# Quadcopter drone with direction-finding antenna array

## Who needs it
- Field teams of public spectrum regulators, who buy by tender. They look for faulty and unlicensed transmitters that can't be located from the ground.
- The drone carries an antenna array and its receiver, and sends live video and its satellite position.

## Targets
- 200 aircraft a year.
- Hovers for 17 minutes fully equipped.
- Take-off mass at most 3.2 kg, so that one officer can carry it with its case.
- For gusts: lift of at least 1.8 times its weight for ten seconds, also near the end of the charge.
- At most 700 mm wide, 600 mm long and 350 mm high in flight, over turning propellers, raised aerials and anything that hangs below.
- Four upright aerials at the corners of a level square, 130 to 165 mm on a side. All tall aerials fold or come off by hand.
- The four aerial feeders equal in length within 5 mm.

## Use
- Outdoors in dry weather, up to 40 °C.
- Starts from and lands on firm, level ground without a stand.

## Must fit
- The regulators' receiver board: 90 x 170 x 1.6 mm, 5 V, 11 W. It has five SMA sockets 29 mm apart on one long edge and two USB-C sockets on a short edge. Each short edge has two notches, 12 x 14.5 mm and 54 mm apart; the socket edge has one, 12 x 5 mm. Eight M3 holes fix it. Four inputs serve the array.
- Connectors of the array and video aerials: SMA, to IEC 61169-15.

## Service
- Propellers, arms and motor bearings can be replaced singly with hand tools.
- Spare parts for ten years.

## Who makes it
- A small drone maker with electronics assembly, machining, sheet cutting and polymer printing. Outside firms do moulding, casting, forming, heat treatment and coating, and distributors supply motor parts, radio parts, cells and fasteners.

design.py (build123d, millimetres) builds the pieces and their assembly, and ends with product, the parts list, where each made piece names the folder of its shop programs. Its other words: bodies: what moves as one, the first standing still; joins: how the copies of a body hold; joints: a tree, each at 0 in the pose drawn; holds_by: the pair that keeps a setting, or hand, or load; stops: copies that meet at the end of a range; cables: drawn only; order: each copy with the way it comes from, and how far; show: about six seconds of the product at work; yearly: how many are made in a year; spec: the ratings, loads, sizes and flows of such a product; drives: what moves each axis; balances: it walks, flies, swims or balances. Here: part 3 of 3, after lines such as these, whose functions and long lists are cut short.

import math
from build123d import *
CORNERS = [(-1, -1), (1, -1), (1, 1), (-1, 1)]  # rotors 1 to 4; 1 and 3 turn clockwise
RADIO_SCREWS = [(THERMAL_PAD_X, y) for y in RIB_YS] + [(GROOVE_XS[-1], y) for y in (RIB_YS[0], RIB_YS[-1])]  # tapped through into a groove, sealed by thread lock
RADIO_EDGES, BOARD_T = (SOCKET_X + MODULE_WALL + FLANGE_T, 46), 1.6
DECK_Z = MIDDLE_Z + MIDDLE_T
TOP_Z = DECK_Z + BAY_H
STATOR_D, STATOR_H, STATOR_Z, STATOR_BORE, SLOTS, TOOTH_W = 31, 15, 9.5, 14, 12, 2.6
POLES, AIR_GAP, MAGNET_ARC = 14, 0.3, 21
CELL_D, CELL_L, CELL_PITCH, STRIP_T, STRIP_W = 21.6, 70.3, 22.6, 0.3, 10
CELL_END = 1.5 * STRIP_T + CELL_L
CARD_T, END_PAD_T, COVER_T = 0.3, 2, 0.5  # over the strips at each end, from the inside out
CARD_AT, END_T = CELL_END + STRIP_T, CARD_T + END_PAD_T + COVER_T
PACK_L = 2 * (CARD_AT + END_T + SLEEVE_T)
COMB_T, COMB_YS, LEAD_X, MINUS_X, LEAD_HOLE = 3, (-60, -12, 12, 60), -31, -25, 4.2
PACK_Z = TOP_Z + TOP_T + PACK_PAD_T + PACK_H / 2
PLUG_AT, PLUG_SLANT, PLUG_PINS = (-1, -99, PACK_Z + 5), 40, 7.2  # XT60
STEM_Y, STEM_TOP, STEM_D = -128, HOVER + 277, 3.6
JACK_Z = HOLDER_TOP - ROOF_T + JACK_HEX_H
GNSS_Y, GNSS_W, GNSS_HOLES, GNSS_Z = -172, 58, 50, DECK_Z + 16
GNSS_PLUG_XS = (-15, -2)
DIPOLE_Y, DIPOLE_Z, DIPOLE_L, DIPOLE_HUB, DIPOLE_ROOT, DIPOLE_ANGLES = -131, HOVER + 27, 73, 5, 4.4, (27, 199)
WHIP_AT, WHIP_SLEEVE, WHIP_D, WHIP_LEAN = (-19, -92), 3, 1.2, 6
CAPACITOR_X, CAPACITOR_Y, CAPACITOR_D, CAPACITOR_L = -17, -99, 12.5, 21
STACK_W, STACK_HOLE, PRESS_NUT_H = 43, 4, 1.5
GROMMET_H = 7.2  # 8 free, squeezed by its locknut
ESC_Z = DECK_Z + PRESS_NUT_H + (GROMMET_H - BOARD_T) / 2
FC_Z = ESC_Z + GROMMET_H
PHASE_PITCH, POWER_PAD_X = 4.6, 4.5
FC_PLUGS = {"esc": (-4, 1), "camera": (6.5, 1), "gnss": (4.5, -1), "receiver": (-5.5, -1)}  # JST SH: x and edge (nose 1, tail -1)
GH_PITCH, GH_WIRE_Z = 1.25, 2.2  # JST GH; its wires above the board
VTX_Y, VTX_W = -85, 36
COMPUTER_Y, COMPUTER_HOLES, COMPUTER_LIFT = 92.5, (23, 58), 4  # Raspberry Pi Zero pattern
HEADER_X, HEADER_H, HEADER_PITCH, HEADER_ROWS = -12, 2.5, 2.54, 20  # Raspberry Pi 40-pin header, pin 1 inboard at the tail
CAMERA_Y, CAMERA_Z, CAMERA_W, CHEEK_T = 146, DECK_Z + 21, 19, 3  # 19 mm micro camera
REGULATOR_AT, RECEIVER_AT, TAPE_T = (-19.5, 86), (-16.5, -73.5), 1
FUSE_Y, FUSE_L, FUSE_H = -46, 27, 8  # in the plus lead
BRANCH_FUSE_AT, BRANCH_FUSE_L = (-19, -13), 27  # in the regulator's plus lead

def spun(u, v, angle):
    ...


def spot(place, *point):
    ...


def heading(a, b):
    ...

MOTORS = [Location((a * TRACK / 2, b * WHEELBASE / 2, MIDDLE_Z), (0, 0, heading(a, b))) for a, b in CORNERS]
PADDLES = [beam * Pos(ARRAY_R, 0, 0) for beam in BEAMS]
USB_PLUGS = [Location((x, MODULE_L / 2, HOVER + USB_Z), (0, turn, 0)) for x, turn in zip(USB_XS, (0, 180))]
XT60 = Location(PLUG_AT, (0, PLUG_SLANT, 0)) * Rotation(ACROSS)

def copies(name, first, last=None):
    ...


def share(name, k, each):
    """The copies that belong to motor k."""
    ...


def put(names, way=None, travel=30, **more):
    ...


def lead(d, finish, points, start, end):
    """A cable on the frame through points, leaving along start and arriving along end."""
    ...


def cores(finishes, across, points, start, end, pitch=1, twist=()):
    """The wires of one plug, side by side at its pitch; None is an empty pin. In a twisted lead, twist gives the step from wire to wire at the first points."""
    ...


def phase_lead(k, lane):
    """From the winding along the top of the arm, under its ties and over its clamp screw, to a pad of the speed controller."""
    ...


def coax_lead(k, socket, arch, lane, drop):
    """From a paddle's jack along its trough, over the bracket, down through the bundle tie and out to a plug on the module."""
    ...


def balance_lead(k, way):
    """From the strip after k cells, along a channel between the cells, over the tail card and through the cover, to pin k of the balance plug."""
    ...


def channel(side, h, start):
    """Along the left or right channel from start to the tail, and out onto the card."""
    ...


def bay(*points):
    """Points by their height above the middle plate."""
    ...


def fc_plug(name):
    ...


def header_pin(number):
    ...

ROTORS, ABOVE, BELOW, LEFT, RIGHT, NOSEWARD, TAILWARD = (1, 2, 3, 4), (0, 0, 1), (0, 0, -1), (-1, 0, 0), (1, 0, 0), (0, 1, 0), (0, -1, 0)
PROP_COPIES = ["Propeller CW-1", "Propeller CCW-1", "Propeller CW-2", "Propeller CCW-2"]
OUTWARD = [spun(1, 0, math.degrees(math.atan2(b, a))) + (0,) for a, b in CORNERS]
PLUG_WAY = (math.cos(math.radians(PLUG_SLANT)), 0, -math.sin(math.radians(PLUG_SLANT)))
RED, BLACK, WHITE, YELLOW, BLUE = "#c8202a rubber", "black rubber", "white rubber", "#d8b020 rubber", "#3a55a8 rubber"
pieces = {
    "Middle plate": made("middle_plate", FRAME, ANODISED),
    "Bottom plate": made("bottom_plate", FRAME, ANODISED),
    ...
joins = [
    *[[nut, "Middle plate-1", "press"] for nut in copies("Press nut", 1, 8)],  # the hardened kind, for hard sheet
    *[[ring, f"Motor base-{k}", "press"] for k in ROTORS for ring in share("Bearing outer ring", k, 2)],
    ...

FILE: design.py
def motor_steps(k):
    """Each finished bell is balanced to G6.3 (0.2 g mm) with a dab of epoxy putty inside its skirt; then it slides into the bearings by hand."""
    lower, upper = zip(share("Bearing outer ring", k, 2), share("Bearing inner ring", k, 2))
    bell = [put(f"Motor shaft-{k}"), put(f"Bell cap-{k}", ABOVE), put(f"Rotor flux ring-{k}", BELOW), put(share("Magnet", k, POLES), BELOW)]
    return [put(f"Motor base-{k}"), put(list(lower), BELOW, 15), put(list(upper), ABOVE, 15), put([f"Stator core-{k}", f"Stator winding-{k}"], ABOVE),
            {"group": f"bell {k}", "steps": bell}, put(f"@bell {k}", ABOVE, 40), put(f"Preload O-ring-{k}", BELOW, 10), put(f"Shaft washer-{k}", BELOW, 10),
            put(f"Shaft screw, thread lock-{k}", BELOW, 15)]


def half_pack(k, way, inner, outer, cover):
    """Six cells in their two spacers, with the strips of both ends; card, pad and cover close the outer end."""
    back = tuple(-v for v in way)
    return [put(share("Cell spacer", k, 2)[0]), put(share("Cell", k, 6), way, 90), put(share("Cell spacer", k, 2)[1], NOSEWARD),
            put([f"Insulating ring-{6 * k - n}" for n in (0, 1, 4, 5)], NOSEWARD, 10), put([f"Insulating ring-{6 * k - n}" for n in (2, 3)], TAILWARD, 10),
            put(inner, back, 10), put(outer, way, 10), *[put(layer, way, 10) for layer in (f"Pack end card-{k}", f"Pack end pad-{k}", cover)]]


def paddle_steps(k, way):
    """The jack drops in behind its bulkhead; the paddle comes through the keyhole, and the swivel nut at the end of its stub is run onto the jack by hand."""
    feed = [put(f"Coax jack-{k}"), put(f"Coax boot-{k + 4}", [-v for v in way], 15)]
    return [{"group": f"feed {k}", "steps": feed}, put(f"@feed {k}", ABOVE, 15), put([f"Paddle stub-{k}", f"Paddle sheath-{k}", f"Paddle dipole-{k}"], way, 40)]


def arm_steps(k):
    """The arm slides in between the plates until its fork straddles the stack screw."""
    return [put(f"Arm-{k}", (*spun(1, 0, heading(*CORNERS[k - 1])), 0), 60), put(f"Arm screw, thread lock-{k}", BELOW, 20)]


def board_group(name, board, grommets):
    return [{"group": name, "steps": [put(board), put(grommets, ABOVE, 12)]}, put(f"@{name}", ABOVE)]


order = [
    put("Middle plate-1"), put(copies("Press nut", 1, 8), ABOVE, 10),
    put(copies("Standoff", 1, 8), ABOVE, 10), put(copies("Frame screw, thread lock", 1, 6), BELOW, 15),
    put("Dipole clip-1", BELOW, 10), put(copies("Clip screw, nylon patch", 1, 2), BELOW, 20), put("Control dipole-1", TAILWARD), put("Control whip-1", BELOW, 10),
    put("Bottom plate-1", BELOW, 15), put(copies("Stack screw, thread lock", 1, 4), BELOW, 40),  # left one turn slack until the arms are in
    *[step for k in ROTORS for step in arm_steps(k)],
    *[step for k in ROTORS for step in ({"group": f"motor {k}", "steps": motor_steps(k)}, put(f"@motor {k}", ABOVE, 15), put(share("Motor screw, thread lock", k, 4), BELOW, 15))],
    *board_group("speed controller", "Speed controller-1", copies("Grommet", 1, 4)),
    *board_group("flight controller", "Flight controller-1", copies("Grommet", 5, 8)),
    put(copies("Transmitter screw", 1, 4), BELOW, 20), *board_group("transmitter", "Video transmitter-1", copies("Grommet", 9, 12)), put(copies("Locknut", 1, 8), ABOVE, 12),
    put(copies("Computer screw, thread lock", 1, 4), BELOW, 15), put(copies("Computer spacer", 1, 4), ABOVE, 15), put("Computer-1", ABOVE, 15), put(copies("Computer nut", 1, 4), ABOVE, 10),
    put(["Foam tape-1", "Regulator tape-1"], ABOVE, 10), put(["Main fuse-1", "Regulator-1"], ABOVE),
    put(copies("Inner arm tie", 1, 4) + copies("Outer arm tie", 1, 4), in_place="tied"),
    put(copies("Lead sleeve", 1, 4), in_place="threaded"),
    {"group": "camera", "steps": [put("Camera mount-1"), put("Camera-1", NOSEWARD), put("Camera screw, nylon patch-1", LEFT, 10), put("Camera screw, nylon patch-2", RIGHT, 10)]},
    put("@camera", ABOVE, 45),
    put("Tail mount-1", ABOVE, 45),
    {"group": "top", "steps": [put("Top plate-1"), put(copies("Foam tape", 2, 3), BELOW, 10), put(["Control receiver-1", "Branch fuse-1"], BELOW, 10),
                               put("Capacitor-1", BELOW, 10), put("Capacitor tie-1", in_place="tied")]},
    put("@top", ABOVE, 40), put(copies("Frame screw, thread lock", 7, 14), ABOVE, 15), put("Pack pad-1", ABOVE, 10),
    {"group": "module", "steps": [
        put("Module housing-1"), put(copies("Thermal pad", 1, 5), ABOVE, 15), put(["Radio board-1", *copies("Radio socket", 1, 5)], ABOVE, 15),
        put(copies("Socket nut", 1, 5), LEFT, 12), put(copies("Radio board screw, thread lock", 1, len(RADIO_SCREWS)), ABOVE, 15),  # nuts first: the wall places the board
        put("Module lid-1", ABOVE, 10), put(copies("Lid screw, thread lock", 1, 6), ABOVE, 15),
        put(copies("Module spacer", 1, 4), ABOVE, 10), put("Terminator-1", LEFT, 10)]},
    put("@module", BELOW, 20), put(copies("Module screw, thread lock", 1, 4), ABOVE, 25), put(copies("USB plug", 1, 2), NOSEWARD, 12),
    {"group": "satellite receiver", "steps": [put("Satellite board-1"), put(["Lower patch-1", "Upper patch-1"], ABOVE, 10), put("Satellite tray-1", BELOW, 10),
                                              put(copies("Satellite board screw", 1, 4), ABOVE, 10)]}, put("@satellite receiver", TAILWARD, 20),
    {"group": "stem holder", "steps": [put("Stem holder-1"), put("Bulkhead jack-1", path=[[0, 0, -15.5], [0, 20, 0]]), put("Bulkhead nut-1", ABOVE, 15)]}, put("@stem holder", ABOVE, 35),
    put(copies("Locknut", 9, 11), RIGHT, 10), put(copies("Tail screw", 1, 3), LEFT, 35), put(["Stem plug-1", "Stem antenna-1"], ABOVE, 10),
    {"group": "pack", "steps": [
        *half_pack(1, TAILWARD, ["Bridge strip-1", "Pair strip-2"], ["Bridge strip-2", "Minus strip-1"], "Pack tail cover-1"), put(["Pack insulator-1", "Pair strip-4"], NOSEWARD, 10),
        {"group": "nose cells", "steps": half_pack(2, NOSEWARD, ["Bridge strip-3", "Pair strip-3"], ["Bridge strip-4", "Pair strip-1"], "Pack nose cover-1")}, put("@nose cells", NOSEWARD, 10),
        put("Pack sleeve-1", in_place="wound")]},  # slid on as a wide tube and shrunk
    put("@pack", ABOVE, 20), put("Pack strap-1", in_place="tied"),  # drawn through its buckle and laid back on itself
    {"group": "array", "steps": [
        put("Antenna bracket-1"), put("Bracket pad-1", BELOW, 10),
        *[step for k, way in zip(ROTORS, OUTWARD) for step in paddle_steps(k, way)],
        put(copies("Feed tie", 1, 4) + copies("Knuckle tie", 1, 4), in_place="tied")]},
    put("@array", ABOVE, 20), put(["Hub tie-1", "Fork tie-1"], in_place="tied"),
    # Plugs and jacks are crimped to the coaxial leads, and their boots shrunk on, at the bench beforehand; here they go on one by one
    put(copies("Coax plug", 1, 4), LEFT, 10), put(copies("Coax boot", 1, 4), LEFT, 10), put("Bundle tie-1", in_place="tied"),
    *[put([prop], ABOVE, 25) for prop in PROP_COPIES], put(copies("Propeller nut", 1, 4), ABOVE, 12),
    # The pack's two plugs are wired while the pack is built, and the power plug with the speed controller; here they take their places last
    put("Balance plug-1", TAILWARD, 10), put("Power plug-1", ABOVE, 40), put("Plug sheath-2", PLUG_WAY, 5),
    put("Pack plug-1", [-v for v in PLUG_WAY], 10), put("Plug sheath-1", [-v for v in PLUG_WAY], 5), put("Plug tie-1", in_place="tied"),
]

# Rails:
#   21.6 V, 60 A lasting and 90 A for ten seconds: pack -> XT60 (the only hard disconnect) -> 12 AWG -> 60 A fuse -> speed controller and its capacitor.
#     The fuse has the plug's rating, under the cells' 90 A. It holds 66 A for hours and 90 A for over a minute, so only a fault opens it; ten seconds at 90 A warm the plug's pins by 25 K.
#     Hover takes 28 A; 60 A lifts 1.7 times the weight, and 90 A 2.2 times. The drives' torques are each motor's own: one at a time can have its peak (58 A), never all four.
#     The flight controller limits the sum of the motors to the rail's figures, and lands at 3 V a cell. The pack has no cut-out of its own, which would drop the aircraft;
#     its charger watches each cell by the seven balance wires.
#     Motors 1 to 4: one channel of the speed controller each (60 A, 65 A for five seconds), by three 16 AWG leads along the arm. No brakes and no encoders: the controller senses back-EMF.
#     Flight controller (0.7 A at most, with all that it feeds): seven-core ribbon from the speed controller, which also carries the four throttle lines, to a 1 A fuse at its inlet.
#     Video transmitter (0.3 A): from the flight controller.
#   5 V, 1 A: the flight controller's converter -> control receiver, satellite board and camera, one lead each with its signals.
#   3.3 V, 0.3 A: a regulator on each of the two boards -> processor, gyro, barometer, log memory; satellite module.
#   5 V, 5 A: regulator on the speed controller's supply pads, through a 3 A fuse of its own -> computer and, by the first USB lead, radio board; the second takes the samples to the computer.
#   Stop: disarming from the handset stops all four motors. On loss of the link the aircraft returns or lands.
PAD_Z, TAIL_EDGE, VTX_PLUG_Z = ESC_Z + BOARD_T + 2, -STACK_W / 2 - 2.5, DECK_Z + (GROMMET_H + BOARD_T) / 2 + 3
STRIP_IN, WINDOW_EDGE = CELL_PITCH - STRIP_W / 2 + 0.3, (CELL_PITCH - STRIP_W) / 2 + 0.3
DUCT_Y = -CARD_AT - CARD_T - 0.7
TAPS = [  # from minus to plus: where each balance wire is soldered on, on the cells' side of its strip, and its way to the tail; heights from the pack's middle
    [(-STRIP_IN, -CELL_END, 0), (0.6 - STRIP_IN, -67.5, -0.3), (-14.5, -65.7, -1.5), (-12, -67, -2.6), *channel(-1, -3, -CELL_END)],
    [(-CELL_PITCH / 2, -1.5 * STRIP_T, -WINDOW_EDGE), (-CELL_PITCH / 2, -4, -3), *channel(-1, -2, -8)],
    [(CELL_PITCH - STRIP_IN, -CELL_END, 0), (CELL_PITCH - STRIP_IN + 0.6, -67.5, -0.3), (8, -65.7, -0.8), (10.6, -67, -1), *channel(1, -1, -CELL_END)],
    [(STRIP_IN, -1.5 * STRIP_T, 0), (STRIP_IN - 5, -4, 0), *channel(1, 0, -8)],
    [(CELL_PITCH / 2, CELL_END, WINDOW_EDGE), (CELL_PITCH / 2, CELL_END - 4, 2.5), *channel(1, 1, 62)],
    [(-CELL_PITCH / 2, 1.5 * STRIP_T, WINDOW_EDGE), *[(-CELL_PITCH / 2, y, h) for y, h in ((3, 6.2), (4.6, 4), (3, 1.6), (0, 1.4))], *channel(-1, 2, -8)],
    [(-STRIP_IN, CELL_END, 0), (4 - STRIP_IN, CELL_END - 3.5, 1.5), *channel(-1, 3, 62)]]
BRANCH_IN, BRANCH_OUT = ((BRANCH_FUSE_AT[0], BRANCH_FUSE_AT[1] + end * BRANCH_FUSE_L / 2, TOP_Z - TAPE_T - 3) for end in (-1, 1))
cables = [
    *[phase_lead(k, lane) for k in range(4) for lane in (-1, 0, 1)],
    # The four feeds are a phase-matched set of RG316, each 285 +-1 between its ferrules; the left paddles take the far sockets, and their slack stands in arches
    coax_lead(0, 4, [(-18, -15, 15), (-14, -6, 23), (-20, -1, 29), (-33, -2, 28), (-43, -6, 10), (-47, -6, -20)], (1, 1), [(-47, -1, 54), (-71, 19, 38), (-94, 47, 22), (-89, 56, 18)]),
    coax_lead(1, 1, [(13, -16, 16), (-5, -10, 26), (-21, -8, 29), (-36, -8, 22), (-44, -10, 8), (-48, -9, -18)], (1, -1), [(-49, -6, 52), (-69, -10, 44), (-95, -20, 29), (-91, -27, 19)]),
    coax_lead(2, 2, [(16, 19, 15), (-2, 15, 23), (-22, 13, 26), (-41, 12, 20), (-52, 8, 2), (-51, 0, -21)], (-1, -1), [(-51, -3, 55), (-73, 0, 47), (-96, 1, 33), (-92, 0, 20)]),
    coax_lead(3, 3, [(-14, 17, 15), (-12, 10, 23), (-18, 7, 29), (-40, 11, 28), (-54, 12, 12), (-53, 6, -17)], (-1, 1), [(-50, 1, 56), (-76, 11, 43), (-96, 22, 29), (-92, 27, 19)]),
    lead(4, RED, [(LEAD_X, CELL_END, PACK_Z), (LEAD_X, 0, PACK_Z), (LEAD_X, -CARD_AT - CARD_T, PACK_Z), (LEAD_X, -PACK_L / 2, PACK_Z), (-32, -88, PACK_Z + 8), (-33, -95, PACK_Z + 22), (-25, -99, PACK_Z + 23),
                  spot(XT60, -14, -PLUG_PINS / 2, 0)], TAILWARD, PLUG_WAY),
    lead(4, BLACK, [(MINUS_X, -CARD_AT, PACK_Z), (MINUS_X, -PACK_L / 2, PACK_Z), (-26, -81, PACK_Z + 6), (-33, -84, PACK_Z + 18), (-33, -91, PACK_Z + 29), (-22, -98, PACK_Z + 28),
                    spot(XT60, -14, PLUG_PINS / 2, 0)], TAILWARD, PLUG_WAY),
    *[balance_lead(k, way) for k, way in enumerate(TAPS)],
    lead(4, RED, [spot(XT60, 20, -PLUG_PINS / 2, 0), *bay((13, -98, 46), (-2, -93, 39), (-3.5, -84, 24), (-POWER_PAD_X, -68, 18), (-POWER_PAD_X, FUSE_Y - FUSE_L / 2 + 3, TAPE_T + FUSE_H))], PLUG_WAY, (0, 1, -1)),
    lead(4, RED, [*bay((-POWER_PAD_X, FUSE_Y + FUSE_L / 2, TAPE_T + FUSE_H - 2)), (-POWER_PAD_X, TAIL_EDGE, PAD_Z)], NOSEWARD, NOSEWARD),
    lead(4, BLACK, [spot(XT60, 20, PLUG_PINS / 2, 0), *bay((20, -94, 48), (6.5, -90, 40), (4, -82, 24), (POWER_PAD_X, -56, 16)), (POWER_PAD_X, TAIL_EDGE, PAD_Z)], PLUG_WAY, NOSEWARD),
    *[lead(1.6, finish, [(CAPACITOR_X + dx, CAPACITOR_Y + CAPACITOR_L / 2, TOP_Z - CAPACITOR_D + 1), *bay((-15 + dx, -84, 18.5), (-10 + dx, -58, 15), (x, -36, 12)), (x, TAIL_EDGE - 2, PAD_Z - 1)],
           (0, 0.2, -1), NOSEWARD) for finish, dx, x in ((RED, -1.5, -POWER_PAD_X - 3), (BLACK, 1.5, POWER_PAD_X - 3))],
    lead(1.6, RED, [(-POWER_PAD_X - 2, TAIL_EDGE - 1, PAD_Z - 1), *bay((-15, -34, 17), (-19, -36, 27)), BRANCH_IN], (0, -1, 1), NOSEWARD),
    lead(1.6, RED, [BRANCH_OUT, *bay((-25, 24, 23), (-25, 54, 16), (REGULATOR_AT[0], REGULATOR_AT[1] - 20, 12))], NOSEWARD, NOSEWARD),
    lead(1.6, BLACK, [(POWER_PAD_X - 2, TAIL_EDGE - 1, PAD_Z - 1), *bay((-5.5, -31, 17), (-27, -22, 23), (-28, 24, 25), (-25, 54, 19), (REGULATOR_AT[0], REGULATOR_AT[1] - 20, 15))],
         (0, -1, 1), NOSEWARD),
    *cores([RED, BLACK, *[WHITE] * 4, YELLOW, None], RIGHT, [(FC_PLUGS["esc"][0], STACK_W / 2, ESC_Z + BOARD_T + 1.5), (FC_PLUGS["esc"][0], STACK_W / 2 + 6, FC_Z - 1), fc_plug("esc")], NOSEWARD, TAILWARD),
    *cores([YELLOW, BLACK, RED], RIGHT, [fc_plug("camera"), *bay((6, 50, 22), (2, 110, 22)), (0, CAMERA_Y - 7, CAMERA_Z)], NOSEWARD, NOSEWARD),
    *cores([RED, BLACK, WHITE, YELLOW], RIGHT, [fc_plug("receiver"), *bay((-8, -34, 21), (-11, -48, 27)), (RECEIVER_AT[0] + 4, RECEIVER_AT[1] + 13.5, TOP_Z - 7)], TAILWARD, TAILWARD),
    *cores([RED, BLACK, YELLOW, WHITE], (-0.6, 0.8, 0), [fc_plug("video"), *bay((30, -13, 19), (27, -50, 19), (21, -68, 16)), (14.5, VTX_Y + 5, VTX_PLUG_Z)], RIGHT, BELOW, GH_PITCH),
    # On the computer's header: ground on pin 14, the flight controller's TX on RXD (10) and its RX on TXD (8); the regulator's 5 V on pin 4 and its ground on 6
    *[lead(0.9, finish, [Vector(fc_plug("computer")) + Vector(NOSEWARD) * GH_PITCH * lane, *bay((29 - GH_PITCH * lane, 13, 19), (12 - lane, 44 - lane, 18), (-5 - lane, 72 - 2 * lane, 16)),
                         header_pin(pin)], RIGHT, BELOW) for lane, finish, pin in ((-1, BLACK, 14), (0, WHITE, 10), (1, YELLOW, 8))],
    *[lead(0.9, finish, [*bay((REGULATOR_AT[0] + 4, REGULATOR_AT[1] + 4, h), (HEADER_X - 1, header_pin(pin)[1] + 5, h - 1)), header_pin(pin)], (1, -1, 0), BELOW)
      for finish, pin, h in ((RED, 4, 20), (BLACK, 6, 18))],
    # The satellite board's socket hangs upside down, so its lead makes half a turn under the tray: pin 1 (red, 5 V) to pin 1, and so on to pin 6
    *cores([RED, BLUE, BLUE, BLACK, BLACK, BLACK], RIGHT, [(GNSS_PLUG_XS[1], GNSS_Y - GNSS_W / 2, GNSS_Z - 2.2), *bay(
        (-3, -208, 8), (-9, -203, -1), (-6, -180, -7), (16, -146, -13), (27, -122, -10), (30, -104, 5), (28, -72, 23), (26, -52, 25), (11, -38, 21)), fc_plug("gnss")], TAILWARD, NOSEWARD,
        twist=[Vector(way) * GH_PITCH for way in (LEFT, LEFT, LEFT, ABOVE)]),
    lead(1.8, BLACK, [(0, STEM_Y, JACK_Z - 7), *bay((0, -125, 48), (2, -114, 42), (5, -101, 37), (12, -95, 21)), (14.5, VTX_Y - 5, VTX_PLUG_Z)], BELOW, BELOW),
    lead(1.2, BLACK, [(RECEIVER_AT[0] - 7, RECEIVER_AT[1] - 8, TOP_Z - 9), *bay((-28, -90, 14), (-26, -98, -4), (-10, -101, -10)), (0, DIPOLE_Y + 19.5, DIPOLE_Z)], (-1, -1, -1), TAILWARD),
    lead(1.2, BLACK, [(RECEIVER_AT[0] - 7, RECEIVER_AT[1] - 4, TOP_Z - 9), *bay((-29, -84, 15), (-23, -91, 7), (*WHIP_AT, 2))], (-1, -1, -1), (0.5, 0, -1)),
    lead(3.6, BLACK, [spot(USB_PLUGS[0], -18, 15, 0), *bay((-84, 104, -12), (-110, 108, -18), (-124, 119, -23), (-112, 130, -17), (-84, 128, -6), (-54, 122, 8), (-32, 120, 16)),
                      (REGULATOR_AT[0], REGULATOR_AT[1] + 20, DECK_Z + 14)], LEFT, (0.3, -1, 0)),
    lead(3.6, BLACK, [spot(USB_PLUGS[1], -18, 15, 0), *bay((20, 103.5, -20), (29.5, 103, -16),
                                                           (33.5, 102.5, -6.5), (29.5, 102, 3)),
                      (15.5, COMPUTER_Y + 9, DECK_Z + COMPUTER_LIFT + BOARD_T + 1.4)], RIGHT, LEFT),
]

product = {
    "name": "Quadcopter drone with antenna array",
    "yearly": 200,
    "balances": True,
    "pieces": pieces,
    "bodies": {
        "frame": ["Middle plate-1"],
        **{f"rotor {k}": [f"Motor shaft-{k}", f"Bell cap-{k}", f"Rotor flux ring-{k}", *share("Magnet", k, POLES), *share("Bearing inner ring", k, 2), f"Preload O-ring-{k}",
                          f"Shaft washer-{k}", f"Shaft screw, thread lock-{k}", prop, f"Propeller nut-{k}"] for k, prop in zip(ROTORS, PROP_COPIES)},
        **{f"paddle {k}": [f"Paddle sheath-{k}", f"Paddle dipole-{k}"] for k in ROTORS},
    },
    "joins": joins,
    "joints": [
        *[{"name": f"rotor {k}", "type": "hinge", "on": "frame", "moves": f"rotor {k}", "at": spot(motor, 0, 0, STATOR_Z), "axis": BELOW if k % 2 else ABOVE} for k, motor in zip(ROTORS, MOTORS)],
        *[{"name": f"knuckle {k}", "type": "hinge", "on": "frame", "moves": f"paddle {k}", "at": spot(paddle, 0, 0, 0), "axis": (-way[1], way[0], 0), "range": [0, 90],
           "holds_by": [f"Paddle stub-{k}", f"Paddle sheath-{k}"]} for k, paddle, way in zip(ROTORS, PADDLES, OUTWARD)],
    ],
    "stops": [{"joint": f"knuckle {k}", "at": end, "between": [f"Paddle sheath-{k}", f"Paddle stub-{k}"]} for k in ROTORS for end in (0, 90)],
    "drives": [{"joint": f"rotor {k}", "by": [f"Stator core-{k}", f"Rotor flux ring-{k}"], "rated": 0.26, "peak": 0.62, "speed": 15000 * 6, "brake": False} for k in ROTORS],
    "cables": cables,
    "order": order,
    "show": [{"move": {f"rotor {k}": turns * 360 for k in ROTORS}, "seconds": seconds, "steady": True} for turns, seconds in ((1, 1.5), (4, 1.5), (14, 3))],
    "spec": {"grams": 2500, "volts": 21.6, "watts": 530, "run_hours": 0.28, "use": "outdoor",
             "loads": [{"on": "Motor base-1", "newtons": 40, "way": ABOVE, "at": spot(MOTORS[0], 0, 0, STATOR_Z)}]},  # full thrust; the four arms are alike
}
